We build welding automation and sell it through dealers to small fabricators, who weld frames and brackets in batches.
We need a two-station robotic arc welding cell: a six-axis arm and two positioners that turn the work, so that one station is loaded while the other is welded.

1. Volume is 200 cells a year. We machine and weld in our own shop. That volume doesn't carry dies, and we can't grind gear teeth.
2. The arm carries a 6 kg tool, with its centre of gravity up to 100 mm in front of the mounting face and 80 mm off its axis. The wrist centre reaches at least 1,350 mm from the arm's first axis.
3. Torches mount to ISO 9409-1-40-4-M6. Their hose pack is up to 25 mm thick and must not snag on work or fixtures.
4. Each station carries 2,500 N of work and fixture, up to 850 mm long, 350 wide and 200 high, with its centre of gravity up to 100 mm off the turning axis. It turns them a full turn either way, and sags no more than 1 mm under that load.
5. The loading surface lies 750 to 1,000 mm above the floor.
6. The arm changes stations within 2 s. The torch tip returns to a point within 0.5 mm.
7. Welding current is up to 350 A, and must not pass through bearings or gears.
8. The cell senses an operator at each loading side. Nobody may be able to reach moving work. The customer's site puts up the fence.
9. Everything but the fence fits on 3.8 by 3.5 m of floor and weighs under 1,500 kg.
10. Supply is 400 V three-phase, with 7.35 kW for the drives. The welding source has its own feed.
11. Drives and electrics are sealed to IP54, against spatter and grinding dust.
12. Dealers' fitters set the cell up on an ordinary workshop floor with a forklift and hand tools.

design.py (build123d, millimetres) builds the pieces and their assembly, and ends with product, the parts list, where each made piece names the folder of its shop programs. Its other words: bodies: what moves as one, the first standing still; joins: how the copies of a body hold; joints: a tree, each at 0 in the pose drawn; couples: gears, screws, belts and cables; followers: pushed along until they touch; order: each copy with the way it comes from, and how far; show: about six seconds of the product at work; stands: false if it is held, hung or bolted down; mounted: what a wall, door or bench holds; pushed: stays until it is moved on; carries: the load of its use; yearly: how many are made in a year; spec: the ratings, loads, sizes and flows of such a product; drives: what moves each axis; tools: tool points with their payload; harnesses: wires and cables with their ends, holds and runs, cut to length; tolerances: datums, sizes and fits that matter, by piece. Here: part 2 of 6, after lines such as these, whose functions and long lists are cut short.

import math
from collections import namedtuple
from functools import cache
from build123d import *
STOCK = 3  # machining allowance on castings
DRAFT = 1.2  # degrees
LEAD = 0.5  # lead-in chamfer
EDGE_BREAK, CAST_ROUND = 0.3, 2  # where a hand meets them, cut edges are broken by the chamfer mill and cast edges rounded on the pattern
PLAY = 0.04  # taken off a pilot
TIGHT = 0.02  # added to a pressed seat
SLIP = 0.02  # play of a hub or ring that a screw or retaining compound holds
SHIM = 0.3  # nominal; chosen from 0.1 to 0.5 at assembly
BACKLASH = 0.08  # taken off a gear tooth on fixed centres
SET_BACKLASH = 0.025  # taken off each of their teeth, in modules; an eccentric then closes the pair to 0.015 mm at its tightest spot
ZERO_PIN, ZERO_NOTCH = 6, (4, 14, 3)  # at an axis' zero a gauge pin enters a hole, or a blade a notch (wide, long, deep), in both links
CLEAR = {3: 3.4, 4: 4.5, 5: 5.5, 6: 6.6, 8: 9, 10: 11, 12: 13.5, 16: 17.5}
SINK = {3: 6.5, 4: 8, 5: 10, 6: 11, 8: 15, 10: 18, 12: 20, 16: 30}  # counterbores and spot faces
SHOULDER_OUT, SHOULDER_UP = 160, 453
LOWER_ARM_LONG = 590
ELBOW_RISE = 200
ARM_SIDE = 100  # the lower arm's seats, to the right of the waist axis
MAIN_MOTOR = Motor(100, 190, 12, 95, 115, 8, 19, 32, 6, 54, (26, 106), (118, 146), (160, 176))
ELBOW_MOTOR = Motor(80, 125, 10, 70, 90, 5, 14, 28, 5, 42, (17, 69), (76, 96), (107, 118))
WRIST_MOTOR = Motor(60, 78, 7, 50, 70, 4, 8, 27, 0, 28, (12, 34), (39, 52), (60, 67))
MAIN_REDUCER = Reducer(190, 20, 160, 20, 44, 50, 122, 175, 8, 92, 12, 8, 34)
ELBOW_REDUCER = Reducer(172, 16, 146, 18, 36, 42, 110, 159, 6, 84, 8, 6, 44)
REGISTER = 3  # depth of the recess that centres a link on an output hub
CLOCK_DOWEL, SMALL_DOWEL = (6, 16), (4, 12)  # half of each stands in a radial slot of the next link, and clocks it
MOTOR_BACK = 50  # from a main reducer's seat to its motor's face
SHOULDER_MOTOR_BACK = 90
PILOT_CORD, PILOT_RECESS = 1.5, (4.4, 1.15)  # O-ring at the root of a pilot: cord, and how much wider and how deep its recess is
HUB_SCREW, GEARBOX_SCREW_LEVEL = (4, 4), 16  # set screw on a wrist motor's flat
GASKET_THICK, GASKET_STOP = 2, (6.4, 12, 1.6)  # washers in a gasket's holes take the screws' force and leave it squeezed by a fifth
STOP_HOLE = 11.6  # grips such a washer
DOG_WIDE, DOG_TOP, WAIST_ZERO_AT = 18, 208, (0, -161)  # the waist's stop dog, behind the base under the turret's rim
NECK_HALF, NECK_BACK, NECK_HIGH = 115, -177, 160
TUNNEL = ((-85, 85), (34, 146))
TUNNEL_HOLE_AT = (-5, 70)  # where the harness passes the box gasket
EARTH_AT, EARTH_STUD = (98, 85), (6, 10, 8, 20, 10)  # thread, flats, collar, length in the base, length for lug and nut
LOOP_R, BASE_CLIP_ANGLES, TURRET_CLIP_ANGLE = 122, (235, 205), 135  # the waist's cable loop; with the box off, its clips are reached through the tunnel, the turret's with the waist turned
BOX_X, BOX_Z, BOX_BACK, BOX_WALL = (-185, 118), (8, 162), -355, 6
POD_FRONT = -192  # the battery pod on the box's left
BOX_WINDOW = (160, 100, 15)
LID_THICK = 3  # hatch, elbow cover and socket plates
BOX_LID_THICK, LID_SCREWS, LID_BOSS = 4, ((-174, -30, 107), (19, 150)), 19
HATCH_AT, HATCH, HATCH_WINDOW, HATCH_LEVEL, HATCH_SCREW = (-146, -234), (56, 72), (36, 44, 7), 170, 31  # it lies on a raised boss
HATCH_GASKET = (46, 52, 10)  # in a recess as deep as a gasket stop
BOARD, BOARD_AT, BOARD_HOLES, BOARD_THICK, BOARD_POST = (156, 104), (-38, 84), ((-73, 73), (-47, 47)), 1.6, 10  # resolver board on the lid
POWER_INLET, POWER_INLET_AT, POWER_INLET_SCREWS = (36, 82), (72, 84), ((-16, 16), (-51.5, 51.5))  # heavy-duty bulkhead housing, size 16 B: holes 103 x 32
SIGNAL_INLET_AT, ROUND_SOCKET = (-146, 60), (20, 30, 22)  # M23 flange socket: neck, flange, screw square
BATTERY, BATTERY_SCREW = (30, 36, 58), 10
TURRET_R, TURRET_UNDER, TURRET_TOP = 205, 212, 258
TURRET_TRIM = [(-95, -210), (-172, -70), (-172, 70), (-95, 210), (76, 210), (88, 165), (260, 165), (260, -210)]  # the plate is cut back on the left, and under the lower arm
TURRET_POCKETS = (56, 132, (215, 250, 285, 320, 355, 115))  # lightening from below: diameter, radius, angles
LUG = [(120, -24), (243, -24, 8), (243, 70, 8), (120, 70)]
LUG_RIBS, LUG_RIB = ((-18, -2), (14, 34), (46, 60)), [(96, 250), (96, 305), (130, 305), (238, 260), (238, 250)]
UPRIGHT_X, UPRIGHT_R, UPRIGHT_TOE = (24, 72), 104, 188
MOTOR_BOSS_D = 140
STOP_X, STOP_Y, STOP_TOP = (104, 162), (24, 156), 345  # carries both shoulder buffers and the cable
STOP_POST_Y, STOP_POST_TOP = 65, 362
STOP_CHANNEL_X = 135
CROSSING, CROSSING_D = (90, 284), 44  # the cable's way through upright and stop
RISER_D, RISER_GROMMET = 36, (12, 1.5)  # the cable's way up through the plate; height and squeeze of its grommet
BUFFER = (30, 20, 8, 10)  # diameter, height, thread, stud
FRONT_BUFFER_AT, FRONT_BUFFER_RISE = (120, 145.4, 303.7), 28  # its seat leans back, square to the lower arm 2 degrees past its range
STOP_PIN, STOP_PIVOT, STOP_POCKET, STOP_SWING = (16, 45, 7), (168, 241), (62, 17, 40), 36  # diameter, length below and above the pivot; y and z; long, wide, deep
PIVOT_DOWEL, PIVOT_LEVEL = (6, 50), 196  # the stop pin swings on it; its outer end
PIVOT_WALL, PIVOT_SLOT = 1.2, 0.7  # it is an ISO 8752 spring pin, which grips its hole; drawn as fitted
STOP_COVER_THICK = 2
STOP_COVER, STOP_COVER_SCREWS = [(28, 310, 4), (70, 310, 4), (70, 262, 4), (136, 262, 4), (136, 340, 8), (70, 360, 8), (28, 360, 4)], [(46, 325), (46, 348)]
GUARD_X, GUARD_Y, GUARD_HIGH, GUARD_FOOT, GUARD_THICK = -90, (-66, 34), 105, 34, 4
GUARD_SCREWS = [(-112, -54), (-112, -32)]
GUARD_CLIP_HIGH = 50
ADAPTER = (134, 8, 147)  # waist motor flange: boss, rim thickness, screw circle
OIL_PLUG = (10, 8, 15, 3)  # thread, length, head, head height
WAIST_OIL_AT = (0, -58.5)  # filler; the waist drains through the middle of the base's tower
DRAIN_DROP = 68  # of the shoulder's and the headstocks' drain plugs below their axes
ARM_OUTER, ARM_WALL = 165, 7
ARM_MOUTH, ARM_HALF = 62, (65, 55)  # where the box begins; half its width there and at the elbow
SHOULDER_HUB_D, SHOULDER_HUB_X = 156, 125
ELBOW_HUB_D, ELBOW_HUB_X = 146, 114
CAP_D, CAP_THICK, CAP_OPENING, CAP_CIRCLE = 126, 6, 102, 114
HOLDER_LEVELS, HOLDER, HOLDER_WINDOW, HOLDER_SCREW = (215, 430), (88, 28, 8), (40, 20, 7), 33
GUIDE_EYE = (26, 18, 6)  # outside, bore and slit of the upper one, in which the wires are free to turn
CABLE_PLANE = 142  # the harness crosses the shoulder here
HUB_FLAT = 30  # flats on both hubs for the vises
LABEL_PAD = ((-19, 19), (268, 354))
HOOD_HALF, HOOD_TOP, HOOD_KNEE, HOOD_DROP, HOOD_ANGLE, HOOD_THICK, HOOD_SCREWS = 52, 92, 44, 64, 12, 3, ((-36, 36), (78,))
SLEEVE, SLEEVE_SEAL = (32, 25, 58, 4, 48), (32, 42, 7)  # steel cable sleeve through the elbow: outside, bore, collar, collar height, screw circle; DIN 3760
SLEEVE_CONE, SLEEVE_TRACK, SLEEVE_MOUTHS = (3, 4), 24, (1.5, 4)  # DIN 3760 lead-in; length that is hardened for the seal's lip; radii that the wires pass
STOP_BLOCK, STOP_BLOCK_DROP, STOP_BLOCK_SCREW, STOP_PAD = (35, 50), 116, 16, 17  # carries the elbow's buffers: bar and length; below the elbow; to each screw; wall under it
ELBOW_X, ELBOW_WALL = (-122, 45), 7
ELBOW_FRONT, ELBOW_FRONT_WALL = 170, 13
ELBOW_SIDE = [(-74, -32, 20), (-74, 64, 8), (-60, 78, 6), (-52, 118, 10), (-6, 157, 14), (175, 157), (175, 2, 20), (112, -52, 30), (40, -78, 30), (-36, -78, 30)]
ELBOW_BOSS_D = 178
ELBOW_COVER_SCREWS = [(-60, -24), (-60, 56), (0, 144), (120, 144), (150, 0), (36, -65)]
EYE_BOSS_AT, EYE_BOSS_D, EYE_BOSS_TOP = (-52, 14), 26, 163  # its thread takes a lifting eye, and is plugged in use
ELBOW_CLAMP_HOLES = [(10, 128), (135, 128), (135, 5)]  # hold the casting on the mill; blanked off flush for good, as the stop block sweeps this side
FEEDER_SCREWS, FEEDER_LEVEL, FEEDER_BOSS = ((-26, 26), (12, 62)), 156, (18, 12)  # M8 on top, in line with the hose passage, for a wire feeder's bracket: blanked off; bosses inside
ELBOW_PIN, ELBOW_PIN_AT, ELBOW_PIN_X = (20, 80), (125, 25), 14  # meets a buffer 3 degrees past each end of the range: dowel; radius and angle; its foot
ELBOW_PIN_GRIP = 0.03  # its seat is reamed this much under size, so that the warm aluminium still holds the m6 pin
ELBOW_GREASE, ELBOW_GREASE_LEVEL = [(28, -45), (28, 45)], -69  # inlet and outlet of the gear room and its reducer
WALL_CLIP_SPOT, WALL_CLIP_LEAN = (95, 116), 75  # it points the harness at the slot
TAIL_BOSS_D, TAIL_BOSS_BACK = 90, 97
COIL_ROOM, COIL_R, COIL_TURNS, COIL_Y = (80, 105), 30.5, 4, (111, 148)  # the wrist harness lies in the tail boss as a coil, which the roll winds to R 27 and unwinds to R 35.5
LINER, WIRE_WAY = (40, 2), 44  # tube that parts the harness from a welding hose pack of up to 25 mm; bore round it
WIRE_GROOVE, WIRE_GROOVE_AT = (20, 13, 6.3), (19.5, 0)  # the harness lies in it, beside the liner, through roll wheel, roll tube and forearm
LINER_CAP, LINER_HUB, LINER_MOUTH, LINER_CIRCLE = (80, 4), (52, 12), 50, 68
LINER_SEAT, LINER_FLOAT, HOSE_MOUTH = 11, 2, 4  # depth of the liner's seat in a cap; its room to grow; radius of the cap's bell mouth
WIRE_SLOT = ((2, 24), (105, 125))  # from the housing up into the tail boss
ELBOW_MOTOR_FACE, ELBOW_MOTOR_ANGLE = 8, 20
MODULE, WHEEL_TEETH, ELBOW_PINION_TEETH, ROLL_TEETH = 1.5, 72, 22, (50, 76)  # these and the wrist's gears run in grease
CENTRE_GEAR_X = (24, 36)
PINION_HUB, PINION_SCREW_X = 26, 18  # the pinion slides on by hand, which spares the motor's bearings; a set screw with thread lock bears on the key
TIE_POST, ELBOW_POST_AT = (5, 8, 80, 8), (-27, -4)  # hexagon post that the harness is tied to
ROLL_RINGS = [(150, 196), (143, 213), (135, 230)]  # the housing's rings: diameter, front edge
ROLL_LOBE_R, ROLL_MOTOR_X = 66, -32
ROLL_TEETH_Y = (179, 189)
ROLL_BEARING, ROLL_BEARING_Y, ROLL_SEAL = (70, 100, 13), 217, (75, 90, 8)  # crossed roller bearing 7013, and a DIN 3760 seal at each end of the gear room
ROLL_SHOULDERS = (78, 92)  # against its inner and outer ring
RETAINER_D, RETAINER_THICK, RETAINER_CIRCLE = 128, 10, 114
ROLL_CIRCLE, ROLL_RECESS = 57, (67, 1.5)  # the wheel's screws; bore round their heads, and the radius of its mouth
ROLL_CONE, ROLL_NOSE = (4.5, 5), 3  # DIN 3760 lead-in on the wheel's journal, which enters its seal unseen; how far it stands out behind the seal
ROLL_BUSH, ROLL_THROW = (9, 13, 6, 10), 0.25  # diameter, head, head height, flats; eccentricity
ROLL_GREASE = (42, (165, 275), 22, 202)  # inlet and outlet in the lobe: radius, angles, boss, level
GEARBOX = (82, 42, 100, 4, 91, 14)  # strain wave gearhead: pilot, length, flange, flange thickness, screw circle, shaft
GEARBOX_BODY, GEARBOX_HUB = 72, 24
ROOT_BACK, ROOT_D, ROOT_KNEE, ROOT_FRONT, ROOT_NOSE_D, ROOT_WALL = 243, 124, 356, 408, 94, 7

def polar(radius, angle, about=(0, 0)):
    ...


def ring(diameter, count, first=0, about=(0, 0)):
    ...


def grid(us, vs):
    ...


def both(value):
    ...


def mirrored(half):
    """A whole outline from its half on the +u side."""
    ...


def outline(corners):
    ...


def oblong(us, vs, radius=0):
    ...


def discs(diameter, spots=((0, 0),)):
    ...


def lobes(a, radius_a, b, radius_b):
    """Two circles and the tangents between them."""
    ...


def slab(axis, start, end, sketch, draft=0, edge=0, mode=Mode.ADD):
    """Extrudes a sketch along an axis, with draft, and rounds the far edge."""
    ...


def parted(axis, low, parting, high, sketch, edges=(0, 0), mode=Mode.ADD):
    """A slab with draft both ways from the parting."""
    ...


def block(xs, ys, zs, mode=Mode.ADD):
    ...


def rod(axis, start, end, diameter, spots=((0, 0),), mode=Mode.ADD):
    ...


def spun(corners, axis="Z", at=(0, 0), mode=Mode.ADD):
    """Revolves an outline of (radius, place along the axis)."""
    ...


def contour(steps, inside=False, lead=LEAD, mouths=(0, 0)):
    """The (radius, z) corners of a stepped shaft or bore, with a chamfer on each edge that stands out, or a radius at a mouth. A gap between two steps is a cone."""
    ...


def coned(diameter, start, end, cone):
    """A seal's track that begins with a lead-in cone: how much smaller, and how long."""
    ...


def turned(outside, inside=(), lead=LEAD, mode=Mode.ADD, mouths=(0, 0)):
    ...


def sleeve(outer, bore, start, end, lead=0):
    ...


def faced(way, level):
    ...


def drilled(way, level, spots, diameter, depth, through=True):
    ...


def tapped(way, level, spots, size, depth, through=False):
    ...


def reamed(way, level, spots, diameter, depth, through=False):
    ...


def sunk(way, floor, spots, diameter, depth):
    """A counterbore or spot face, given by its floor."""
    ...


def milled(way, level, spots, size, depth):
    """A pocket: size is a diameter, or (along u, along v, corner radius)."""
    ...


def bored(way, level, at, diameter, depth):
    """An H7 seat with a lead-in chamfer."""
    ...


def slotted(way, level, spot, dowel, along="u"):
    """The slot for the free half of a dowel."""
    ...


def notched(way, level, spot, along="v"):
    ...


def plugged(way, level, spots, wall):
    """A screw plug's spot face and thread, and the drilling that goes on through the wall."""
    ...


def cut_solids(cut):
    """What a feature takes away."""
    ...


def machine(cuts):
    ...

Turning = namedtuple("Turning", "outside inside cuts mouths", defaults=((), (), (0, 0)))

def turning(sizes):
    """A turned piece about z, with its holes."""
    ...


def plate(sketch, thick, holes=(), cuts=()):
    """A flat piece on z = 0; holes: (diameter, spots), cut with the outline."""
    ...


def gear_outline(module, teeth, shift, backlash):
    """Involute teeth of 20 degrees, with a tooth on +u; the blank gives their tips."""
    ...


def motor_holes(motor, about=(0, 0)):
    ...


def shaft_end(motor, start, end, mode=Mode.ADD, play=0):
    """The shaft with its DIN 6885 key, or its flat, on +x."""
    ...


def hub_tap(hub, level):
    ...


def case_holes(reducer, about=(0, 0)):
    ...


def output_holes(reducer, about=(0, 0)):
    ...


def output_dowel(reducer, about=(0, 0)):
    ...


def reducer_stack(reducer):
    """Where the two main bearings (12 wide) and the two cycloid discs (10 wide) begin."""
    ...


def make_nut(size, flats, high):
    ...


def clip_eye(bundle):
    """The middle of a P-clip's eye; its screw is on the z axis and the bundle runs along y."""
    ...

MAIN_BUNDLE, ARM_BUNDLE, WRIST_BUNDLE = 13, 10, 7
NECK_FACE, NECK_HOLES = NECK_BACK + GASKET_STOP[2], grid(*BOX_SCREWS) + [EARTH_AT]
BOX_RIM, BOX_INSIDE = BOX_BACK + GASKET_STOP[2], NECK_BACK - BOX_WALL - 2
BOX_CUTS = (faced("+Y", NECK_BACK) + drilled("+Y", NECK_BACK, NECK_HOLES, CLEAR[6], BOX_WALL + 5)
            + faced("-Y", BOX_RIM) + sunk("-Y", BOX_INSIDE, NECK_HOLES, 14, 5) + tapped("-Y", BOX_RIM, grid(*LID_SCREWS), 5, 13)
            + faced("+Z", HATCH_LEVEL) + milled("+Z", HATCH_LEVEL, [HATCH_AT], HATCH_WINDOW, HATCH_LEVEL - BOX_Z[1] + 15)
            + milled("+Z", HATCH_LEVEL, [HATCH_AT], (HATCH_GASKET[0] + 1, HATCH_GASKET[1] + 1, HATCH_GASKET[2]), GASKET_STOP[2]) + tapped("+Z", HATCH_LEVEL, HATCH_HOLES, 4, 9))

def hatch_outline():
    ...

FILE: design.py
@cache
def connector_box_body():
    with BuildPart() as part:
        slab("Y", BOX_RIM - STOCK, POD_FRONT, oblong(BOX_X, BOX_Z, 12), DRAFT, 6)
        slab("Y", BOX_RIM - STOCK, NECK_BACK + STOCK, oblong(both(BOX_X[1] - 1), (BOX_Z[0] + 1, BOX_Z[1] - 1), 12), DRAFT)
        slab("Z", BOX_Z[1] - BOX_WALL, HATCH_LEVEL + STOCK, Pos(*HATCH_AT) * hatch_outline())
    return part.part


@cache
def connector_box_room():
    """Open to the rear, with bosses for the lid's screws, a window to the base and one for the battery."""
    inner_z, middle = (BOX_Z[0] + BOX_WALL, BOX_Z[1] - BOX_WALL - 4), sum(TUNNEL[1]) / 2
    with BuildPart() as part:
        slab("Y", BOX_RIM - STOCK, POD_FRONT - BOX_WALL, oblong((BOX_X[0] + BOX_WALL, BOX_X[1] - BOX_WALL), inner_z, 12), DRAFT, 4)
        slab("Y", BOX_RIM - STOCK, BOX_INSIDE - 2, oblong(both(BOX_X[1] - BOX_WALL - 1), (inner_z[0] + 1, inner_z[1] - 1), 12), DRAFT, 3)
        slab("Y", BOX_INSIDE - 4, NECK_BACK + STOCK, oblong(both(BOX_WINDOW[0] / 2), (middle - BOX_WINDOW[1] / 2, middle + BOX_WINDOW[1] / 2), BOX_WINDOW[2]))
        slab("Z", middle, HATCH_LEVEL + STOCK, Pos(*HATCH_AT) * oblong(both(HATCH_WINDOW[0] / 2 - STOCK), both(HATCH_WINDOW[1] / 2 - STOCK), HATCH_WINDOW[2] - STOCK))
        slab("Y", BOX_RIM - STOCK, BOX_RIM + 19, discs(LID_BOSS, grid(*LID_SCREWS)), edge=4, mode=Mode.SUBTRACT)
    return part.part


def make_connector_box():
    with BuildPart() as part:
        add(connector_box_body())
        add(connector_box_room(), mode=Mode.SUBTRACT)
        machine(BOX_CUTS)
    return part.part


# ======== Turret

def ring_recess(way, level, at, pilot):
    return milled(way, level, [at], pilot + PILOT_RECESS[0], PILOT_RECESS[1])


SHOULDER_AT = (SHOULDER_OUT, SHOULDER_UP)
SHOULDER_SEAT = ARM_SIDE - MAIN_REDUCER.out
SHOULDER_MOTOR_FACE = SHOULDER_SEAT - SHOULDER_MOTOR_BACK
ADAPTER_LEVEL = TURRET_UNDER + MAIN_REDUCER.back + 1
ADAPTER_HOLES = ring(ADAPTER[2], 4)
TURRET_CLIP_SPOT = polar(LOOP_R + clip_eye(MAIN_BUNDLE)[0], TURRET_CLIP_ANGLE)
STOP_CLIP_LEAN = -25
STOP_CLIP_SPOT = polar(-clip_eye(ARM_BUNDLE)[0], STOP_CLIP_LEAN, polar(-138, 90 + STOP_CLIP_LEAN, SHOULDER_AT))
POCKET_SPOTS = [polar(TURRET_POCKETS[1], angle) for angle in TURRET_POCKETS[2]]
REAR_BUFFER_AT = (sum(STOP_X) / 2, (STOP_Y[0] + STOP_POST_Y) / 2)
SHOULDER_OIL_AT = (-12, SHOULDER_UP)
SHOULDER_OIL_LEVEL = SHOULDER_OUT + MOTOR_BOSS_D / 2 - 3
SHOULDER_DRAIN_AT, SHOULDER_DRAIN_LEVEL = (SHOULDER_OUT, SHOULDER_UP - DRAIN_DROP), SHOULDER_SEAT - MAIN_REDUCER.back - 15
FRONT_BUFFER = Pos(*FRONT_BUFFER_AT) * Rot(FRONT_BUFFER_RISE - 90, 0, 0)
BUFFER_TAP = tapped("+Z", 0, [(0, 0)], BUFFER[2], 15)
PIVOT_AT = (0, STOP_PIVOT[1])
TURRET_CUTS = (faced("-Z", TURRET_UNDER) + bored("-Z", TURRET_UNDER, (0, 0), MAIN_REDUCER.pilot, ADAPTER_LEVEL + ADAPTER[1] - TURRET_UNDER)
               + milled("-Z", ADAPTER_LEVEL + ADAPTER[1], [(0, 0)], ADAPTER[0] + 0.3, 23) + ring_recess("-Z", ADAPTER_LEVEL + ADAPTER[1], (0, 0), ADAPTER[0])
               + tapped("-Z", TURRET_UNDER, case_holes(MAIN_REDUCER), 8, 18) + reamed("-Z", TURRET_UNDER, [WAIST_ZERO_AT], ZERO_PIN, TURRET_TOP - TURRET_UNDER, True)
               + milled("-Z", TURRET_UNDER, [(0, STOP_PIVOT[0])], (*STOP_POCKET[:2], STOP_POCKET[1] / 2 - 0.2), STOP_POCKET[2])
               + tapped("-Z", ADAPTER_LEVEL + ADAPTER[1], ADAPTER_HOLES, 5, 11) + tapped("-Z", TURRET_UNDER, [TURRET_CLIP_SPOT], 5, 11)
               + milled("+X", UPRIGHT_X[1] + 2 * STOCK, [SHOULDER_AT], MAIN_REDUCER.flange + 2, UPRIGHT_X[1] + 2 * STOCK - SHOULDER_SEAT)
               + bored("+X", SHOULDER_SEAT, SHOULDER_AT, MAIN_REDUCER.pilot, MAIN_REDUCER.back + 1) + tapped("+X", SHOULDER_SEAT, case_holes(MAIN_REDUCER, SHOULDER_AT), 8, 18)
               + sunk("+X", UPRIGHT_X[0] - 20, [CROSSING], CROSSING_D, STOP_X[1] - UPRIGHT_X[0] + 20) + notched("+X", UPRIGHT_X[1], (SHOULDER_OUT, SHOULDER_UP + UPRIGHT_R))
               + sunk("+X", STOP_CHANNEL_X, [polar(6, STOP_CLIP_LEAN, STOP_CLIP_SPOT)], 36, 6) + tapped("+X", STOP_CHANNEL_X, [STOP_CLIP_SPOT], 5, 11)
               + milled("+X", STOP_X[1] + 2, [(46, 339)], (60, 62, 10), 4) + tapped("+X", STOP_X[1] - 2, STOP_COVER_SCREWS, 5, 11)
               + milled("-X", SHOULDER_MOTOR_FACE - STOCK, [SHOULDER_AT], MOTOR_BOSS_D + 4, STOCK) + bored("-X", SHOULDER_MOTOR_FACE, SHOULDER_AT, MAIN_MOTOR.pilot, 6)
               + ring_recess("-X", SHOULDER_MOTOR_FACE, SHOULDER_AT, MAIN_MOTOR.pilot) + tapped("-X", SHOULDER_MOTOR_FACE, motor_holes(MAIN_MOTOR, SHOULDER_AT), 8, 16)
               + milled("-X", SHOULDER_MOTOR_FACE, [SHOULDER_DRAIN_AT], 22, SHOULDER_DRAIN_LEVEL - SHOULDER_MOTOR_FACE) + tapped("-X", SHOULDER_DRAIN_LEVEL, [SHOULDER_DRAIN_AT], OIL_PLUG[0], 15, True)
               + plugged("+Y", SHOULDER_OIL_LEVEL, [SHOULDER_OIL_AT], 24) + sunk("+Y", PIVOT_LEVEL, [PIVOT_AT], SINK[10], TURRET_R - PIVOT_LEVEL) + reamed("+Y", PIVOT_LEVEL, [PIVOT_AT], *PIVOT_DOWEL))
TURRET_HOLES = tapped("+Z", STOP_POST_TOP, [REAR_BUFFER_AT], BUFFER[2], 15) + tapped("+Z", TURRET_TOP, GUARD_SCREWS, 5, 11)


@cache
def turret_body():
    under = TURRET_UNDER - STOCK
    with BuildSketch() as plan:
        Circle(TURRET_R)
        add(outline(TURRET_TRIM), mode=Mode.INTERSECT)
        fillet(plan.vertices().filter_by(lambda corner: corner.X < 0), 25)
        fillet(plan.vertices().filter_by(lambda corner: corner.X > UPRIGHT_X[1] and corner.Y > STOP_Y[1]), 8)
    with BuildPart() as stop:
        slab("Z", TURRET_TOP - 10, STOP_TOP, oblong((STOP_X[0] - 2, STOP_CHANNEL_X + STOCK), (STOP_Y[0] + 10, STOP_Y[1]), 8), DRAFT, 3)
        split(bisect_by=Plane(FRONT_BUFFER), keep=Keep.BOTTOM)
    with BuildSketch() as side:
        add(discs(2 * UPRIGHT_R, [SHOULDER_AT]))
        add(outline([(SHOULDER_OUT - UPRIGHT_R, TURRET_TOP - 10), (UPRIGHT_TOE, TURRET_TOP - 10), polar(UPRIGHT_R, -22.5, SHOULDER_AT), polar(UPRIGHT_R, 180, SHOULDER_AT)]))
    with BuildPart() as part:
        slab("Z", under, TURRET_TOP, plan.sketch, DRAFT, 5)
        slab("Z", under, TURRET_TOP - 2, outline(LUG), DRAFT, 4)
        for span in LUG_RIBS:
            with BuildPart(mode=Mode.PRIVATE) as rib:
                slab("Z", LUG_RIB[0][1], LUG_RIB[1][1] + 1, oblong((LUG_RIB[0][0], LUG_RIB[-1][0]), span, 4), 2)
                slab("Y", *span, outline(LUG_RIB), mode=Mode.INTERSECT)
            add(rib.part)
        for x in UPRIGHT_X:
            slab("X", sum(UPRIGHT_X) / 2, x, side.sketch, edge=CAST_ROUND)
        spun([(0, SHOULDER_MOTOR_FACE - STOCK), (MOTOR_BOSS_D / 2, SHOULDER_MOTOR_FACE - STOCK), (MOTOR_BOSS_D / 2, 12, 8), (UPRIGHT_R - 8, 16, 6), (UPRIGHT_R - 4, 30), (0, 30)], "X", SHOULDER_AT)
        slab("Z", TURRET_TOP - 10, STOP_POST_TOP, oblong((STOP_X[0], STOP_X[1] + 2), (STOP_Y[0], STOP_POST_Y), 8), DRAFT, 3)
        add(stop.part)
        slab("Z", TURRET_TOP, under, discs(RISER_D + 4, [(-LOOP_R, 0)]), 2, mode=Mode.SUBTRACT)
        slab("Z", TURRET_TOP, under, discs(ADAPTER[0] - 14), 2, mode=Mode.SUBTRACT)
    return part.part


@cache
def turret_room():
    with BuildPart() as part:
        steps = [(MAIN_MOTOR.pilot, SHOULDER_MOTOR_FACE - STOCK, SHOULDER_SEAT - MAIN_REDUCER.back + 2), (MAIN_REDUCER.pilot, SHOULDER_SEAT - MAIN_REDUCER.back + 2, SHOULDER_SEAT + STOCK),
                 (MAIN_REDUCER.flange, SHOULDER_SEAT + STOCK, UPRIGHT_X[1])]
        spun([(0, steps[0][1]), *[(r - STOCK, x) for r, x in contour(steps, lead=0)], (0, UPRIGHT_X[1])], "X", SHOULDER_AT)
        slab("Z", TURRET_UNDER - STOCK, TURRET_TOP - 16, discs(TURRET_POCKETS[0], POCKET_SPOTS), 3, 6)
    return part.part


def make_turret():
    with BuildPart() as part:
        add(turret_body())
        add(turret_room(), mode=Mode.SUBTRACT)
        machine(TURRET_CUTS + TURRET_HOLES)
        add(FRONT_BUFFER * cut_solids(*BUFFER_TAP)[0], mode=Mode.SUBTRACT)
    return part.part


WAIST_STOP_PIN = Turning([(STOP_PIN[0], -STOP_PIN[1], STOP_PIN[2])], (), drilled("+Y", STOP_PIN[0] / 2, [(0, 0)], 6.2, STOP_PIN[0]))


def make_waist_stop_pin():
    return turning(WAIST_STOP_PIN)


def make_pivot_dowel():
    diameter, length = PIVOT_DOWEL
    with BuildPart() as part:
        add(make_dowel(diameter, length))
        rod("Z", 0, length, diameter - 2 * PIVOT_WALL, mode=Mode.SUBTRACT)
        block((0, diameter), both(PIVOT_SLOT / 2), (0, length), Mode.SUBTRACT)
    return part.part


ADAPTER_HIGH = TURRET_UNDER + MOTOR_BACK - ADAPTER_LEVEL
WAIST_FLANGE = Turning([(MAIN_REDUCER.pilot - PLAY, 0, ADAPTER[1]), (ADAPTER[0], ADAPTER[1], ADAPTER_HIGH)],
                       [(MAIN_MOTOR.pilot, 0, ADAPTER_HIGH - PILOT_RECESS[1]), (MAIN_MOTOR.pilot + PILOT_RECESS[0] - LEAD, ADAPTER_HIGH - PILOT_RECESS[1], ADAPTER_HIGH)],
                       tapped("+Z", ADAPTER_HIGH, motor_holes(MAIN_MOTOR), 8, 16) + tapped("+Z", ADAPTER_HIGH, [WAIST_OIL_AT], OIL_PLUG[0], ADAPTER_HIGH, True)
                       + drilled("-Z", 0, ADAPTER_HOLES, CLEAR[5], ADAPTER[1]) + sunk("-Z", 5, ADAPTER_HOLES, SINK[5], 5))


def make_waist_motor_flange():
    return turning(WAIST_FLANGE)


GUARD_CLIP_SPOT = (-clip_eye(MAIN_BUNDLE)[0], GUARD_CLIP_HIGH)
GUARD_CUTS = drilled("+X", GUARD_X, [GUARD_CLIP_SPOT], CLEAR[5], GUARD_THICK)


def make_cable_guard():
    """An angle of sheet beside the cable's way up; its foot is on z = 0."""
    heel, toe, t = GUARD_X, GUARD_X - GUARD_FOOT, GUARD_THICK
    with BuildPart() as part:
        slab("Y", *GUARD_Y, outline([(toe, 0), (heel, 0, 2 * t), (heel, GUARD_HIGH), (heel - t, GUARD_HIGH), (heel - t, t, t), (toe, t)]))
        rod("Z", 0, t, RISER_D, [(-LOOP_R, 0)], Mode.SUBTRACT)
        rod("Z", 0, t, CLEAR[5], GUARD_SCREWS, Mode.SUBTRACT)
        machine(GUARD_CUTS)
    return part.part


def make_stop_cover():
    return plate(outline(STOP_COVER), STOP_COVER_THICK, [(CLEAR[5], STOP_COVER_SCREWS)])


def make_box_gasket():
    # It closes the tunnel round the harness; the knife slit through which the harness is laid in is left out
    return plate(oblong(both(NECK_HALF - 5), (BOX_Z[0] + 10, NECK_HIGH - 3), 10), GASKET_THICK, [(STOP_HOLE, NECK_HOLES), (MAIN_BUNDLE, [TUNNEL_HOLE_AT])])


def make_riser_grommet():
    """Drawn free, with its top on z = 0; the cable guard's foot keeps it in its taper."""
    high, squeeze = RISER_GROMMET
    with BuildPart() as part:
        slab("Z", 0, -high, discs(RISER_D + 4 + 2 * squeeze), 2)
        rod("Z", 0, -high, MAIN_BUNDLE, mode=Mode.SUBTRACT)
    return part.part


def make_lid_gasket():
    with BuildSketch() as frame:
        add(oblong(BOX_X, BOX_Z, 12))
        offset(amount=-BOX_WALL, mode=Mode.SUBTRACT)
        add(discs(LID_BOSS, grid(*LID_SCREWS)))
    return plate(frame.sketch, GASKET_THICK, [(STOP_HOLE, grid(*LID_SCREWS))])


def make_hatch_gasket():
    with BuildSketch() as frame:
        RectangleRounded(*HATCH_GASKET)
        RectangleRounded(*HATCH_WINDOW, mode=Mode.SUBTRACT)
    return plate(frame.sketch, GASKET_THICK)


def shifted(spots, by):
    return [(u + by[0], v + by[1]) for u, v in spots]


def socket_screws(at):
    return shifted(grid(both(ROUND_SOCKET[2] / 2), both(ROUND_SOCKET[2] / 2)), at)


BOARD_SPOTS = shifted(grid(*BOARD_HOLES), BOARD_AT)
INLET_SPOTS = shifted(grid(*POWER_INLET_SCREWS), POWER_INLET_AT)
LID_CUTS = tapped("+Z", BOX_LID_THICK, BOARD_SPOTS + socket_screws(SIGNAL_INLET_AT), 3, BOX_LID_THICK, True) + tapped("+Z", BOX_LID_THICK, INLET_SPOTS, 4, BOX_LID_THICK, True)


def make_box_lid():
    window = Pos(*POWER_INLET_AT) * oblong(both(POWER_INLET[0] / 2), both(POWER_INLET[1] / 2), 2)
    return plate(oblong(BOX_X, BOX_Z, 12) - window, BOX_LID_THICK, [(CLEAR[5], grid(*LID_SCREWS)), (ROUND_SOCKET[0] + 0.5, [SIGNAL_INLET_AT])], LID_CUTS)


def make_battery_hatch():
    return plate(hatch_outline(), LID_THICK, [(CLEAR[4], grid([0], both(HATCH_SCREW))), (CLEAR[3], grid([0], both(BATTERY_SCREW)))])


def make_resolver_board():
    return plate(oblong(both(BOARD[0] / 2), both(BOARD[1] / 2)), BOARD_THICK, [(3.2, grid(*BOARD_HOLES))])


BATTERY_TAPS = tapped("+Z", 0, grid([0], both(BATTERY_SCREW)), 3, 7, True)


def make_battery():
    with BuildPart() as part:
        slab("Z", 0, -BATTERY[2], oblong(both(BATTERY[0] / 2), both(BATTERY[1] / 2), 7), edge=2)
        machine(BATTERY_TAPS)
    return part.part


def make_power_inlet():
    """Its flange is on z = 0 and its crimp contacts point to -z."""
    wide, high = POWER_INLET[0] / 2, POWER_INLET[1] / 2
    with BuildPart() as part:
        slab("Z", 0, 4, oblong(both(wide + 4), both(high + 16), 4))
        slab("Z", 4, 29, oblong(both(wide + 3), both(high + 3), 4))
        slab("Z", 12, 29, oblong(both(wide), both(high), 2), mode=Mode.SUBTRACT)
        slab("Z", 0, -14, oblong(both(wide - 1), both(high - 1), 2))
        rod("Z", 0, 4, CLEAR[4], grid(*POWER_INLET_SCREWS), Mode.SUBTRACT)
    return part.part


@cache
def make_round_socket():
    """M23 x 1 coupling thread to +z, flange on z = 0."""
    neck, flange, _ = ROUND_SOCKET
    with BuildPart() as part:
        turned([(neck, -8, 0), (23, 0, 22)])
        slab("Z", 0, 3, oblong(both(flange / 2), both(flange / 2), 3))
        rod("Z", 8, 22, neck, mode=Mode.SUBTRACT)
        rod("Z", 0, 3, CLEAR[3], socket_screws((0, 0)), Mode.SUBTRACT)
    return part.part


@cache
def make_standoff(size, flats, high, stud):
    with BuildPart() as part:
        with BuildSketch():
            RegularPolygon(flats / 2, 6, major_radius=False)
        extrude(amount=high)
        rod("Z", 0, -stud, size)
        rod("Z", high, high - 7, size, mode=Mode.SUBTRACT)
    return part.part


def make_earth_stud():
    size, flats, collar, inside, outside = EARTH_STUD
    with BuildPart() as part:
        add(make_nut(size, flats, collar))
        rod("Z", -inside, collar + outside, size)
    return part.part


@cache
def make_buffer():
    diameter, high, thread, stud = BUFFER
    with BuildPart() as part:
        slab("Z", 0, high, discs(diameter), edge=4)
        rod("Z", 0, -stud, thread)
    return part.part


@cache
def make_screw_plug(plug):
    thread, length, head, high = plug
    with BuildPart() as part:
        slab("Z", 0, high, discs(head), edge=high / 3)
        rod("Z", 0, -length, thread)
        with BuildSketch(Plane.XY.offset(high)):
            RegularPolygon(thread / 4, 6, major_radius=False)
        extrude(amount=-thread / 2, mode=Mode.SUBTRACT)
    return part.part


# ======== Lower arm

ARM_INNER = ARM_SIDE - REGISTER
ARM_TOP = (0, LOWER_ARM_LONG)
CAP_LEVEL = ARM_OUTER + 2
CAP_HOLES, SLEEVE_HOLES = ring(CAP_CIRCLE, 4, 45), ring(SLEEVE[4], 2)
HOLDER_HOLES = grid(both(HOLDER_SCREW), HOLDER_LEVELS)
STOP_BLOCK_HOLES = [(0, z - STOP_BLOCK_DROP) for z in both(STOP_BLOCK_SCREW)]
LOWER_ARM_CUTS = (faced("-X", ARM_INNER) + bored("-X", ARM_INNER, (0, 0), MAIN_REDUCER.hub, REGISTER) + bored("-X", ARM_INNER, ARM_TOP, ELBOW_REDUCER.hub, REGISTER)
                  + bored("-X", ARM_SIDE, ARM_TOP, SLEEVE[0], ELBOW_HUB_X + STOCK + 1 - ARM_SIDE)
                  + drilled("-X", ARM_SIDE, output_holes(MAIN_REDUCER), CLEAR[12], SHOULDER_HUB_X - ARM_SIDE)
                  + drilled("-X", ARM_SIDE, output_holes(ELBOW_REDUCER, ARM_TOP), CLEAR[8], ELBOW_HUB_X + STOCK - ARM_SIDE)
                  + slotted("-X", ARM_SIDE, output_dowel(MAIN_REDUCER), CLOCK_DOWEL) + slotted("-X", ARM_SIDE, output_dowel(ELBOW_REDUCER, ARM_TOP), CLOCK_DOWEL)
                  + tapped("-X", ARM_INNER, shifted(STOP_BLOCK_HOLES, ARM_TOP), 10, STOP_PAD, True)
                  + notched("-X", ARM_INNER, (0, UPRIGHT_R)) + notched("-X", ARM_INNER, (-ELBOW_HUB_D / 2, LOWER_ARM_LONG), "u")
                  + faced("+X", CAP_LEVEL) + milled("+X", CAP_LEVEL, [ARM_TOP], CAP_OPENING, CAP_LEVEL - ELBOW_HUB_X) + tapped("+X", CAP_LEVEL, shifted(CAP_HOLES, ARM_TOP), 4, 9, True)
                  + sunk("+X", SHOULDER_HUB_X - 13, output_holes(MAIN_REDUCER), SINK[12], 13) + milled("+X", ARM_OUTER, grid([0], HOLDER_LEVELS), HOLDER_WINDOW, ARM_WALL + 1)
                  + tapped("+X", ARM_OUTER, HOLDER_HOLES + grid(*HOOD_SCREWS), 5, ARM_WALL, True) + tapped("+X", ELBOW_HUB_X, shifted(SLEEVE_HOLES, ARM_TOP), 4, 8)
                  + ring_recess("+X", ELBOW_HUB_X, ARM_TOP, SLEEVE[0]))


def arm_side(inset, start):
    with BuildSketch() as side:
        add(outline(mirrored([(ARM_HALF[0] - inset, start), (ARM_HALF[1] - inset, LOWER_ARM_LONG)])))
        add(discs(ELBOW_HUB_D - 2 * inset, [ARM_TOP]))
        fillet(side.vertices().filter_by(lambda corner: start + 1 < corner.Y < LOWER_ARM_LONG - 1), 60)
    return side.sketch


@cache
def lower_arm_body():
    inner = ARM_INNER - STOCK
    with BuildPart() as part:
        slab("X", inner, ARM_OUTER, arm_side(0, ARM_MOUTH - 20), DRAFT, 10)
        split(bisect_by=Plane.XY.offset(ARM_MOUTH))
        slab("X", inner, SHOULDER_HUB_X, lobes((0, 0), SHOULDER_HUB_D / 2, (0, ARM_MOUTH + 6), ARM_HALF[0] - 3), DRAFT, 4)
        slab("X", inner, SHOULDER_HUB_X - 4, oblong(both(SHOULDER_HUB_D / 2 + 0.3), both(HUB_FLAT / 2)), DRAFT)
        slab("X", inner, ARM_OUTER - 10, Pos(*ARM_TOP) * oblong(both(ELBOW_HUB_D / 2 + 0.3), both(HUB_FLAT / 2)), DRAFT)
        slab("X", ARM_OUTER - 4, CAP_LEVEL + STOCK, discs(CAP_D + 2, [ARM_TOP]), 3)
        slab("X", ARM_OUTER, ARM_OUTER + 1.5, oblong(*LABEL_PAD, 5), 10)
    return part.part

@cache
def lower_arm_room():
    with BuildPart() as part:
        slab("X", ARM_INNER + ARM_WALL, ARM_OUTER - ARM_WALL, arm_side(ARM_WALL + 1, ARM_MOUTH - 20), edge=4)
        split(bisect_by=Plane.XY.offset(ARM_MOUTH))
        slab("X", ARM_INNER, SHOULDER_HUB_X, oblong(both(SHOULDER_HUB_D), (0, ARM_MOUTH + 30)), 30, mode=Mode.SUBTRACT)
        rod("X", ARM_INNER, ELBOW_HUB_X + STOCK, ELBOW_HUB_D, [ARM_TOP], Mode.SUBTRACT)
        slab("X", ARM_INNER, ARM_INNER + STOP_PAD, Pos(*ARM_TOP) * oblong(both(STOP_BLOCK[0] / 2), (-STOP_BLOCK_DROP - STOP_BLOCK[1] / 2 - 4, 0), 10), edge=3, mode=Mode.SUBTRACT)
        rod("X", ARM_OUTER - 2 * ARM_WALL, CAP_LEVEL + STOCK, CAP_OPENING - 2 * STOCK, [ARM_TOP])
    return part.part


def make_lower_arm():
    with BuildPart() as part:
        add(lower_arm_body())
        add(lower_arm_room(), mode=Mode.SUBTRACT)
        machine(LOWER_ARM_CUTS)
    return part.part


ARM_CAP = Turning([(CAP_OPENING - 0.4, -3, 0), (CAP_D, 0, CAP_THICK), (CAP_OPENING - 12, CAP_THICK, CAP_THICK + 3)], (),
                  drilled("+Z", CAP_THICK, CAP_HOLES, CLEAR[4], CAP_THICK) + sunk("+Z", CAP_THICK - 3, CAP_HOLES, SINK[4], 3))
SLEEVE_LONG = ELBOW_HUB_X - ELBOW_MOTOR_FACE + 4
CABLE_SLEEVE = Turning([*coned(SLEEVE[0] - SLIP, -SLEEVE_LONG, 0, SLEEVE_CONE), (SLEEVE[2], 0, SLEEVE[3])], [(SLEEVE[1], -SLEEVE_LONG, SLEEVE[3])],
                       drilled("+Z", SLEEVE[3], SLEEVE_HOLES, CLEAR[4], SLEEVE[3]), SLEEVE_MOUTHS)


def make_arm_cap():
    return turning(ARM_CAP)


def make_cable_sleeve():
    return turning(CABLE_SLEEVE)


def window_lid(tip):
    """Closes a window in the lower arm, with a tongue that reaches in."""
    wide, high, thick = HOLDER
    with BuildPart() as part:
        slab("Z", 0, thick, oblong(both(wide / 2), both(high / 2), 8), edge=2)
        slab("Z", 0, tip, oblong(both(4), both(8), 2))
        rod("Z", 0, thick, CLEAR[5], grid(both(HOLDER_SCREW), [0]), Mode.SUBTRACT)
    return part.part


def make_harness_holder():
    """The harness is tied to the bridge at the end of its tongue while it is lifted off its window."""
    tip = CABLE_PLANE + ARM_BUNDLE / 2 - ARM_OUTER
    with BuildPart() as part:
        add(window_lid(tip))
        block(both(5), both(3), (tip + 2.5, tip + 5.5), Mode.SUBTRACT)
    return part.part


def make_harness_guide():
    """The loose wires are laid into its eye one by one."""
    (outer, bore, slit), middle = GUIDE_EYE, CABLE_PLANE - ARM_OUTER
    with BuildPart() as part:
        add(window_lid(middle + bore / 2 + 1))
        spun([(bore / 2, -9, 2), (outer / 2, -9), (outer / 2, 9), (bore / 2, 9, 2)], "Y", (0, middle))
        block((0, outer), both(10), (middle - slit / 2, middle + slit / 2), Mode.SUBTRACT)
    return part.part


STOP_BLOCK_CUTS = (drilled("+X", STOP_BLOCK[0] / 2, grid([0], both(STOP_BLOCK_SCREW)), CLEAR[10], STOP_BLOCK[0])
                   + tapped("+Y", STOP_BLOCK[0] / 2, [(0, 0)], BUFFER[2], STOP_BLOCK[0], True))


def make_elbow_stop_block():
    with BuildPart() as part:
        Box(STOP_BLOCK[0], *STOP_BLOCK)
        machine(STOP_BLOCK_CUTS)
    return part.part


def make_shoulder_hood():
    """Sheet over the harness where it enters the arm, creased toward the hub; it lies on z = 0."""
    t, turn = HOOD_THICK, (HOOD_KNEE, -HOOD_THICK)
    slope = Pos(0, *turn) * Rot(HOOD_ANGLE, 0, 0) * Pos(0, 0, t)
    with BuildPart() as part:
        add(plate(outline(mirrored([(HOOD_HALF, HOOD_KNEE), (HOOD_HALF, HOOD_TOP, 6)])), t, [(CLEAR[5], grid(*HOOD_SCREWS))]))
        revolve(part.faces().sort_by(Axis.Y)[0], Axis((0, *turn), (1, 0, 0)), HOOD_ANGLE)
        add(slope * plate(hood_apron(), t))
    return part.part


def hood_apron():
    return outline(mirrored([(HOOD_HALF, -HOOD_DROP, HOOD_HALF - 6), (HOOD_HALF, 0)]))


# ======== Elbow

ELBOW_SEAT = ARM_SIDE - ELBOW_REDUCER.out
ELBOW_MOTOR_AT = polar(MODULE * (WHEEL_TEETH + ELBOW_PINION_TEETH) / 2, ELBOW_MOTOR_ANGLE)
ROLL_AT = (0, ELBOW_RISE)
ROLL_MOTOR_ANGLE = -math.degrees(math.acos(ROLL_MOTOR_X / (MODULE * sum(ROLL_TEETH) / 2)))
ROLL_MOTOR_AT = polar(MODULE * sum(ROLL_TEETH) / 2, ROLL_MOTOR_ANGLE, ROLL_AT)
EAR_BACK, EAR_R = ELBOW_FRONT - ELBOW_FRONT_WALL, ROLL_RINGS[0][0] / 2
EAR_HOLES = [polar(EAR_R - 8, angle, ROLL_AT) for angle in (15, 65, 115, 165)]
LOBE_HOLES = [polar(ROLL_LOBE_R - 7.5, angle, ROLL_MOTOR_AT) for angle in (200, 300)]
ROLL_DOWELS = [polar(EAR_R - 8, 90, ROLL_AT), polar(ROLL_LOBE_R - 7, ROLL_MOTOR_ANGLE, ROLL_MOTOR_AT)]
ROLL_BUSH_AT = polar(-ROLL_THROW, ROLL_MOTOR_ANGLE + 90, ROLL_DOWELS[1])
ELBOW_PIN_SPOT, GEAR_ROOM_BACK, REAR_SEAL_Y = polar(*ELBOW_PIN_AT), CENTRE_GEAR_X[0] - 3, ELBOW_FRONT - ROLL_SEAL[2]
GEARBOX_HOLES = ring(GEARBOX[4], 4, 25, ROLL_MOTOR_AT)
LINER_HOLES = ring(LINER_CIRCLE, 4, 45)
ELBOW_PILOT_FLOOR = ELBOW_SEAT - ELBOW_REDUCER.back - 1
ELBOW_TOP, TAIL_BOSS_TOP, FEEDER_HOLES = ELBOW_SIDE[5][1], ELBOW_RISE + TAIL_BOSS_D / 2, grid(*FEEDER_SCREWS)
ELBOW_CUTS = (faced("-X", ELBOW_X[0]) + milled("-X", ELBOW_MOTOR_FACE - STOCK, [ELBOW_MOTOR_AT], (ELBOW_MOTOR.side + 6, ELBOW_MOTOR.side + 6, 10), STOCK)
              + bored("-X", ELBOW_MOTOR_FACE, ELBOW_MOTOR_AT, ELBOW_MOTOR.pilot, 5) + milled("-X", ELBOW_MOTOR_FACE + 5, [ELBOW_MOTOR_AT], 38, CENTRE_GEAR_X[1] - 3 - ELBOW_MOTOR_FACE)
              + ring_recess("-X", ELBOW_MOTOR_FACE, ELBOW_MOTOR_AT, ELBOW_MOTOR.pilot)
              + tapped("-X", ELBOW_MOTOR_FACE, motor_holes(ELBOW_MOTOR, ELBOW_MOTOR_AT), 5, 12) + tapped("-X", ELBOW_MOTOR_FACE - STOCK, [ELBOW_POST_AT], 5, 10)
              + tapped("-X", ELBOW_X[0], ELBOW_COVER_SCREWS, 5, 11)
              + milled("+X", EAR_R, [(0, 0)], ELBOW_BOSS_D + 2, EAR_R - ELBOW_SEAT) + bored("+X", ELBOW_SEAT, (0, 0), ELBOW_REDUCER.pilot, ELBOW_SEAT - ELBOW_PILOT_FLOOR)
              + milled("+X", ELBOW_PILOT_FLOOR, [(0, 0)], MODULE * WHEEL_TEETH + 8, ELBOW_PILOT_FLOOR - GEAR_ROOM_BACK) + sunk("+X", 4, [(0, 0)], SLEEVE[0] + 2, GEAR_ROOM_BACK - 4)
              + bored("+X", GEAR_ROOM_BACK, (0, 0), *SLEEVE_SEAL[1:]) + tapped("+X", ELBOW_SEAT, case_holes(ELBOW_REDUCER), 6, 15.5)
              + reamed("+X", ELBOW_X[1], [ELBOW_PIN_SPOT], ELBOW_PIN[0] - ELBOW_PIN_GRIP, ELBOW_X[1] - ELBOW_PIN_X)
              + faced("+Y", ELBOW_FRONT) + bored("+Y", ELBOW_FRONT, ROLL_MOTOR_AT, GEARBOX[0], ELBOW_FRONT_WALL + 1) + tapped("+Y", ELBOW_FRONT, GEARBOX_HOLES, 4, 9.5)
              + tapped("+Y", ELBOW_FRONT, LOBE_HOLES, 6, ELBOW_FRONT_WALL, True) + drilled("+Y", ELBOW_FRONT, EAR_HOLES, CLEAR[6], ELBOW_FRONT_WALL + 4)
              + reamed("+Y", ELBOW_FRONT, ROLL_DOWELS, 6, 8) + bored("+Y", ELBOW_FRONT, ROLL_AT, *ROLL_SEAL[1:])
              + milled("+Z", TAIL_BOSS_TOP + 0.5, [(0, TAIL_BOSS_BACK - 10)], (TAIL_BOSS_D + 20, 20, 9.5), TAIL_BOSS_TOP - ELBOW_TOP)
              + sunk("-Y", EAR_BACK, EAR_HOLES, SINK[6], 5) + milled("-Y", TAIL_BOSS_BACK, [ROLL_AT], LINER_MOUTH, COIL_ROOM[1] - TAIL_BOSS_BACK + 1)
              + tapped("-Y", TAIL_BOSS_BACK, shifted(LINER_HOLES, ROLL_AT), 4, COIL_ROOM[1] - TAIL_BOSS_BACK + 1, True)
              + plugged("-Y", ELBOW_GREASE_LEVEL, ELBOW_GREASE, 40) + notched("-Y", -ELBOW_BOSS_D / 2, (ELBOW_SEAT, 0), "u"))
ELBOW_HOLES = (tapped("+Z", EYE_BOSS_TOP, [EYE_BOSS_AT], OIL_PLUG[0], 16, True) + tapped("+X", ELBOW_X[1], ELBOW_CLAMP_HOLES, 8, ELBOW_WALL, True)
               + tapped("+X", ELBOW_X[1], [WALL_CLIP_SPOT], 5, ELBOW_WALL, True) + tapped("+Z", ELBOW_TOP, FEEDER_HOLES, 8, ELBOW_TOP - FEEDER_LEVEL + FEEDER_BOSS[1], True))


def roll_outline():
    return lobes(ROLL_AT, EAR_R, ROLL_MOTOR_AT, ROLL_LOBE_R)


@cache
def elbow_housing_body():
    top, front = ELBOW_SIDE[5][1], ELBOW_SIDE[5][0]
    with BuildPart() as ear:
        parted("X", -110, 0, 90, oblong((EAR_BACK - 4, front - 0.5), (0, 300)))
        slab("Y", 0, front, roll_outline(), mode=Mode.INTERSECT)
    with BuildPart() as part:
        parted("X", ELBOW_X[0] - STOCK, 0, ELBOW_X[1], outline(ELBOW_SIDE), (0, 4))
        slab("X", 0, ELBOW_SEAT + STOCK, discs(ELBOW_BOSS_D), DRAFT)
        add(ear.part)
        spun([(0, TAIL_BOSS_BACK - STOCK - 1), (TAIL_BOSS_D / 2, TAIL_BOSS_BACK - STOCK + 1, 3), (TAIL_BOSS_D / 2, EAR_BACK + 2), (0, EAR_BACK + 2)], "Y", ROLL_AT)
        parted("X", -31, 0, 31, oblong((TAIL_BOSS_BACK + 1, EAR_BACK + 2), (top - 5, ELBOW_RISE - 12)))
        slab("Z", top - 5, EYE_BOSS_TOP, discs(EYE_BOSS_D, [EYE_BOSS_AT]), edge=2)
    return part.part


@cache
def elbow_housing_room():
    left = ELBOW_X[0] - STOCK
    with BuildSketch() as inside:
        add(outline(ELBOW_SIDE))
        offset(amount=-ELBOW_WALL - 0.5)
    with BuildSketch() as gear_case:
        Circle(ELBOW_BOSS_D / 2 - 2)
        with Locations(ELBOW_MOTOR_AT):
            RectangleRounded(ELBOW_MOTOR.side + 2, ELBOW_MOTOR.side + 2, 8)
        with Locations(ELBOW_PIN_SPOT):
            Circle(ELBOW_PIN[0])
    with BuildPart() as part:
        slab("X", left, ELBOW_X[1] - ELBOW_WALL, inside.sketch)
        split(bisect_by=Plane.XZ.offset(-EAR_BACK))
        slab("X", ELBOW_MOTOR_FACE - STOCK, ELBOW_X[1], gear_case.sketch, mode=Mode.SUBTRACT)
        slab("X", left, left + 22, discs(15, ELBOW_COVER_SCREWS), edge=4, mode=Mode.SUBTRACT)
        slab("Z", FEEDER_LEVEL, FEEDER_LEVEL - FEEDER_BOSS[1], discs(FEEDER_BOSS[0], FEEDER_HOLES), edge=2, mode=Mode.SUBTRACT)
        slab("Z", ELBOW_TOP - 12, ELBOW_RISE, oblong(*WIRE_SLOT, 6))
        slab("Y", ELBOW_SIDE[5][0], COIL_ROOM[1], discs(COIL_ROOM[0], [ROLL_AT]), edge=2)
        rod("Y", EAR_BACK - 1, ELBOW_SIDE[5][0], GEARBOX[0] - 2 * STOCK, [ROLL_MOTOR_AT])
        rod("X", CENTRE_GEAR_X[0], ELBOW_SEAT, MODULE * WHEEL_TEETH + 2)
        rod("X", ELBOW_PILOT_FLOOR + STOCK, ELBOW_SEAT + STOCK, ELBOW_REDUCER.pilot - 2 * STOCK)
    return part.part


def make_elbow_housing():
    with BuildPart() as part:
        add(elbow_housing_body())
        add(elbow_housing_room(), mode=Mode.SUBTRACT)
        machine(ELBOW_CUTS + ELBOW_HOLES)
    return part.part


def make_elbow_cover():
    with BuildSketch() as rim:
        add(outline([(*corner, 6)[:3] for corner in ELBOW_SIDE]))
        offset(amount=ELBOW_X[0] * math.tan(math.radians(DRAFT)))
        split(bisect_by=Plane.YZ.offset(ELBOW_FRONT), keep=Keep.BOTTOM)
    return plate(rim.sketch, LID_THICK, [(CLEAR[5], ELBOW_COVER_SCREWS)])


# A spur gear: its blank, module, teeth, profile shift, where the teeth lie, the shaft and key of a keyway, and what is taken off a tooth.
Gear = namedtuple("Gear", "blank module teeth shift span keyway backlash", defaults=(None, BACKLASH))


def tip_diameter(module, teeth, shift=0):
    return module * (teeth + 2 + 2 * shift)


def keyway_top(shaft, key):
    return shaft / 2 + key / 2 - 0.2


def spur_gear(gear):
    with BuildPart() as part:
        add(turning(gear.blank))
        gaps = discs(tip_diameter(gear.module, gear.teeth, gear.shift) + 4) - gear_outline(gear.module, gear.teeth, gear.shift, gear.backlash)
        slab("Z", *gear.span, gaps, mode=Mode.SUBTRACT)
        if gear.keyway:
            block((0, keyway_top(*gear.keyway)), both(gear.keyway[1] / 2), (gear.blank.outside[0][1], gear.blank.outside[-1][2]), Mode.SUBTRACT)
    return part.part


def wire_groove(way, level, depth):
    return milled(way, level, [WIRE_GROOVE_AT], WIRE_GROOVE, depth + 0.5)


ROLL_HOLES, TUBE_DOWEL_AT = ring(ROLL_CIRCLE, 8, 22.5), (-ROLL_CIRCLE / 2, 0)
ROLL_FACE = ROLL_RINGS[-1][1]
TUBE_BACK, TUBE_FRONT = ROLL_BEARING_Y - REGISTER, ROOT_BACK + REGISTER
PINION_X = (ELBOW_MOTOR_FACE + REGISTER + 2, CENTRE_GEAR_X[0] - 1, CENTRE_GEAR_X[1])
PINION_Y = ELBOW_FRONT + GEARBOX[3] + 1
CENTRE_GEAR = Gear(Turning([(tip_diameter(MODULE, WHEEL_TEETH), *CENTRE_GEAR_X)], [(ELBOW_REDUCER.bore - 2 * TIGHT, *CENTRE_GEAR_X)]), MODULE, WHEEL_TEETH, 0, CENTRE_GEAR_X)
ELBOW_PINION = Gear(Turning([(PINION_HUB, *PINION_X[:2]), (tip_diameter(MODULE, ELBOW_PINION_TEETH), *PINION_X[1:])], [(ELBOW_MOTOR.shaft + SLIP, *PINION_X[::2])],
                            tapped("+X", PINION_HUB / 2, [(0, PINION_SCREW_X)], HUB_SCREW[0], (PINION_HUB - ELBOW_MOTOR.shaft) / 2, True)),
                    MODULE, ELBOW_PINION_TEETH, 0, PINION_X[1:], (ELBOW_MOTOR.shaft, ELBOW_MOTOR.key))
ROLL_PINION = Gear(Turning([(30, PINION_Y, ROLL_TEETH_Y[0]), (tip_diameter(MODULE, ROLL_TEETH[0]), *ROLL_TEETH_Y)], [(GEARBOX[5] - TIGHT, PINION_Y, ROLL_TEETH_Y[1])]),
                   MODULE, ROLL_TEETH[0], 0, ROLL_TEETH_Y, (GEARBOX[5], ELBOW_MOTOR.key), SET_BACKLASH * MODULE)
ROLL_WHEEL = Gear(Turning([*coned(ROLL_SEAL[0] - TIGHT, REAR_SEAL_Y - ROLL_NOSE, ROLL_TEETH_Y[0], ROLL_CONE), (tip_diameter(MODULE, ROLL_TEETH[1]), *ROLL_TEETH_Y),
                           (ROLL_SHOULDERS[0], ROLL_TEETH_Y[1], ROLL_BEARING_Y - SHIM)],
                          [(ROLL_RECESS[0], REAR_SEAL_Y - ROLL_NOSE, ROLL_TEETH_Y[0]), (WIRE_WAY, ROLL_TEETH_Y[0], TUBE_BACK), (ROLL_BEARING[0] + SLIP, TUBE_BACK, ROLL_BEARING_Y - SHIM)],
                          drilled("+Z", TUBE_BACK, ROLL_HOLES, CLEAR[5], TUBE_BACK - ROLL_TEETH_Y[0]) + wire_groove("+Z", TUBE_BACK, TUBE_BACK - ROLL_TEETH_Y[0]), (ROLL_RECESS[1], 0)),
                  MODULE, ROLL_TEETH[1], 0, ROLL_TEETH_Y, backlash=SET_BACKLASH * MODULE)
ROLL_TUBE = Turning([(ROLL_BEARING[0] + TIGHT / 2, TUBE_BACK, ROLL_FACE), (ROLL_SHOULDERS[0], ROLL_FACE, ROLL_FACE + 2), (ROLL_SEAL[0] - TIGHT, ROLL_FACE + 2, TUBE_FRONT)], [(WIRE_WAY, TUBE_BACK, TUBE_FRONT)],
                    drilled("+Z", TUBE_FRONT, ROLL_HOLES, CLEAR[5], TUBE_FRONT - TUBE_BACK) + reamed("+Z", TUBE_FRONT, [TUBE_DOWEL_AT], SMALL_DOWEL[0], SMALL_DOWEL[1] / 2)
                    + wire_groove("+Z", TUBE_FRONT, TUBE_FRONT - TUBE_BACK))
LOBE_SCREW_LEVEL = ROLL_RINGS[0][1] - 2
BUSH_LONG = LOBE_SCREW_LEVEL - ELBOW_FRONT - 0.5
ECCENTRIC_BUSH = Turning([(ROLL_BUSH[0] - SLIP, -BUSH_LONG, 0), (ROLL_BUSH[1], 0, ROLL_BUSH[2])], (),
                         reamed("-Z", -BUSH_LONG, [(ROLL_THROW, 0)], CLOCK_DOWEL[0] + SLIP, CLOCK_DOWEL[1] / 2)
                         + milled("+Z", ROLL_BUSH[2], grid(both(ROLL_BUSH[3] / 2 + 4), [0]), (8, 20, 3.5), ROLL_BUSH[2] - 1))
LINER_CAP_HIGH = LINER_CAP[1] + LINER_HUB[1]
LINER_SCREW_AT, LINER_Y = (0, (LINER_CAP[1] + LINER_SEAT) / 2), (TAIL_BOSS_BACK - LINER_SEAT + LINER_FLOAT, ROOT_FRONT + LINER_SEAT)
HOSE_WAY = LINER[0] - 2 * LINER[1]
LINER_END_CAP = Turning([(LINER_MOUTH - 1.5, -2, 0), (LINER_CAP[0], 0, LINER_CAP[1]), (LINER_HUB[0], LINER_CAP[1], LINER_CAP_HIGH)], [(LINER[0] + 0.4, -2, LINER_SEAT), (HOSE_WAY, LINER_SEAT, LINER_CAP_HIGH)],
                        drilled("+Z", LINER_CAP[1], LINER_HOLES, CLEAR[4], LINER_CAP[1]) + tapped("+X", LINER_HUB[0] / 2, [LINER_SCREW_AT], 4, (LINER_HUB[0] - LINER[0]) / 2, True), (0, HOSE_MOUTH))
RETAINER_FRONT, RETAINER_HOLES = ROLL_FACE + RETAINER_THICK, ring(RETAINER_CIRCLE, 6)
SEAL_RETAINER = Turning([(RETAINER_D, ROLL_FACE, RETAINER_FRONT)], [(ROLL_SEAL[1] - 4, ROLL_FACE, RETAINER_FRONT - ROLL_SEAL[2]), (ROLL_SEAL[1], RETAINER_FRONT - ROLL_SEAL[2], RETAINER_FRONT)],
                        drilled("+Z", RETAINER_FRONT, RETAINER_HOLES, CLEAR[5], RETAINER_THICK) + sunk("+Z", RETAINER_FRONT - 5, RETAINER_HOLES, SINK[5], 5))


def make_centre_gear():
    return spur_gear(CENTRE_GEAR)


def make_elbow_pinion():
    return spur_gear(ELBOW_PINION)


def make_roll_pinion():
    return spur_gear(ROLL_PINION)


def make_roll_wheel():
    return spur_gear(ROLL_WHEEL)


def make_roll_tube():
    return turning(ROLL_TUBE)


def make_eccentric_bush():
    return turning(ECCENTRIC_BUSH)


@cache
def make_liner_cap():
    return turning(LINER_END_CAP)


def make_hose_liner():
    """A set screw holds it in the forearm's cap; it turns in that of the tail boss."""
    return sleeve(LINER[0], HOSE_WAY, *LINER_Y)


def make_seal_retainer():
    return turning(SEAL_RETAINER)


def make_elbow_reducer_input():
    """The hollow shaft with the bearings of its eccentrics."""
    bore, (first, second), back = ELBOW_REDUCER.bore, reducer_stack(ELBOW_REDUCER)[1], CENTRE_GEAR_X[0] - ELBOW_SEAT
    return turning(Turning([(bore, back, first + 0.1), (bore + 8, first + 0.1, second + 9.9), (bore, second + 9.9, ELBOW_REDUCER.front)], [(SLEEVE[0] + 4, back, ELBOW_REDUCER.front)]))


GEARBOX_TAPS = tapped("-Z", -GEARBOX[1], motor_holes(WRIST_MOTOR), 4, 8, True)
GEARBOX_HUB_TAP = hub_tap(GEARBOX_HUB, GEARBOX_SCREW_LEVEL)


def make_gearbox_case():
    """The roll axis' gearhead; its flange seats on z = 0 and the motor is behind it."""
    body, long, flange, thick, _, shaft = GEARBOX
    with BuildPart() as part:
        turned([(GEARBOX_BODY, 10 - long, -10), (body - PLAY, -10, 0), (flange, 0, thick)])
        slab("Z", -long, 10 - long, oblong(both(WRIST_MOTOR.side / 2), both(WRIST_MOTOR.side / 2), 6))
        turned([(WRIST_MOTOR.pilot, -long, -2), (shaft + 8.1, -2, thick)], lead=0, mode=Mode.SUBTRACT)
        rod("Z", 0, thick, CLEAR[4], ring(GEARBOX[4], 4, -25), Mode.SUBTRACT)
        rod("X", 0, -body, 6, [(0, GEARBOX_SCREW_LEVEL - long)], Mode.SUBTRACT)  # for the key of the hub's screw
        machine(GEARBOX_TAPS)
    return part.part


def make_gearbox_output():
    with BuildPart() as part:
        turned([(WRIST_MOTOR.pilot - 2, -12, -2.1), (GEARBOX[5] + 8, -2.1, GEARBOX[3] + 1)])
        shaft_end(ELBOW_MOTOR, GEARBOX[3] + 1, ROLL_TEETH_Y[1] - ELBOW_FRONT)
    return part.part


def make_gearbox_input():
    """On the motor's shaft; the motor's face is on z = 0."""
    with BuildPart() as part:
        turned([(GEARBOX_HUB, REGISTER + 2, GEARBOX[1] - 12.5)])
        shaft_end(WRIST_MOTOR, REGISTER + 2, WRIST_MOTOR.reach + 0.5, Mode.SUBTRACT, SLIP)
        machine(GEARBOX_HUB_TAP)
    return part.part


ROLL_GREASE_SPOTS = [polar(ROLL_GREASE[0], angle, ROLL_MOTOR_AT) for angle in ROLL_GREASE[1]]
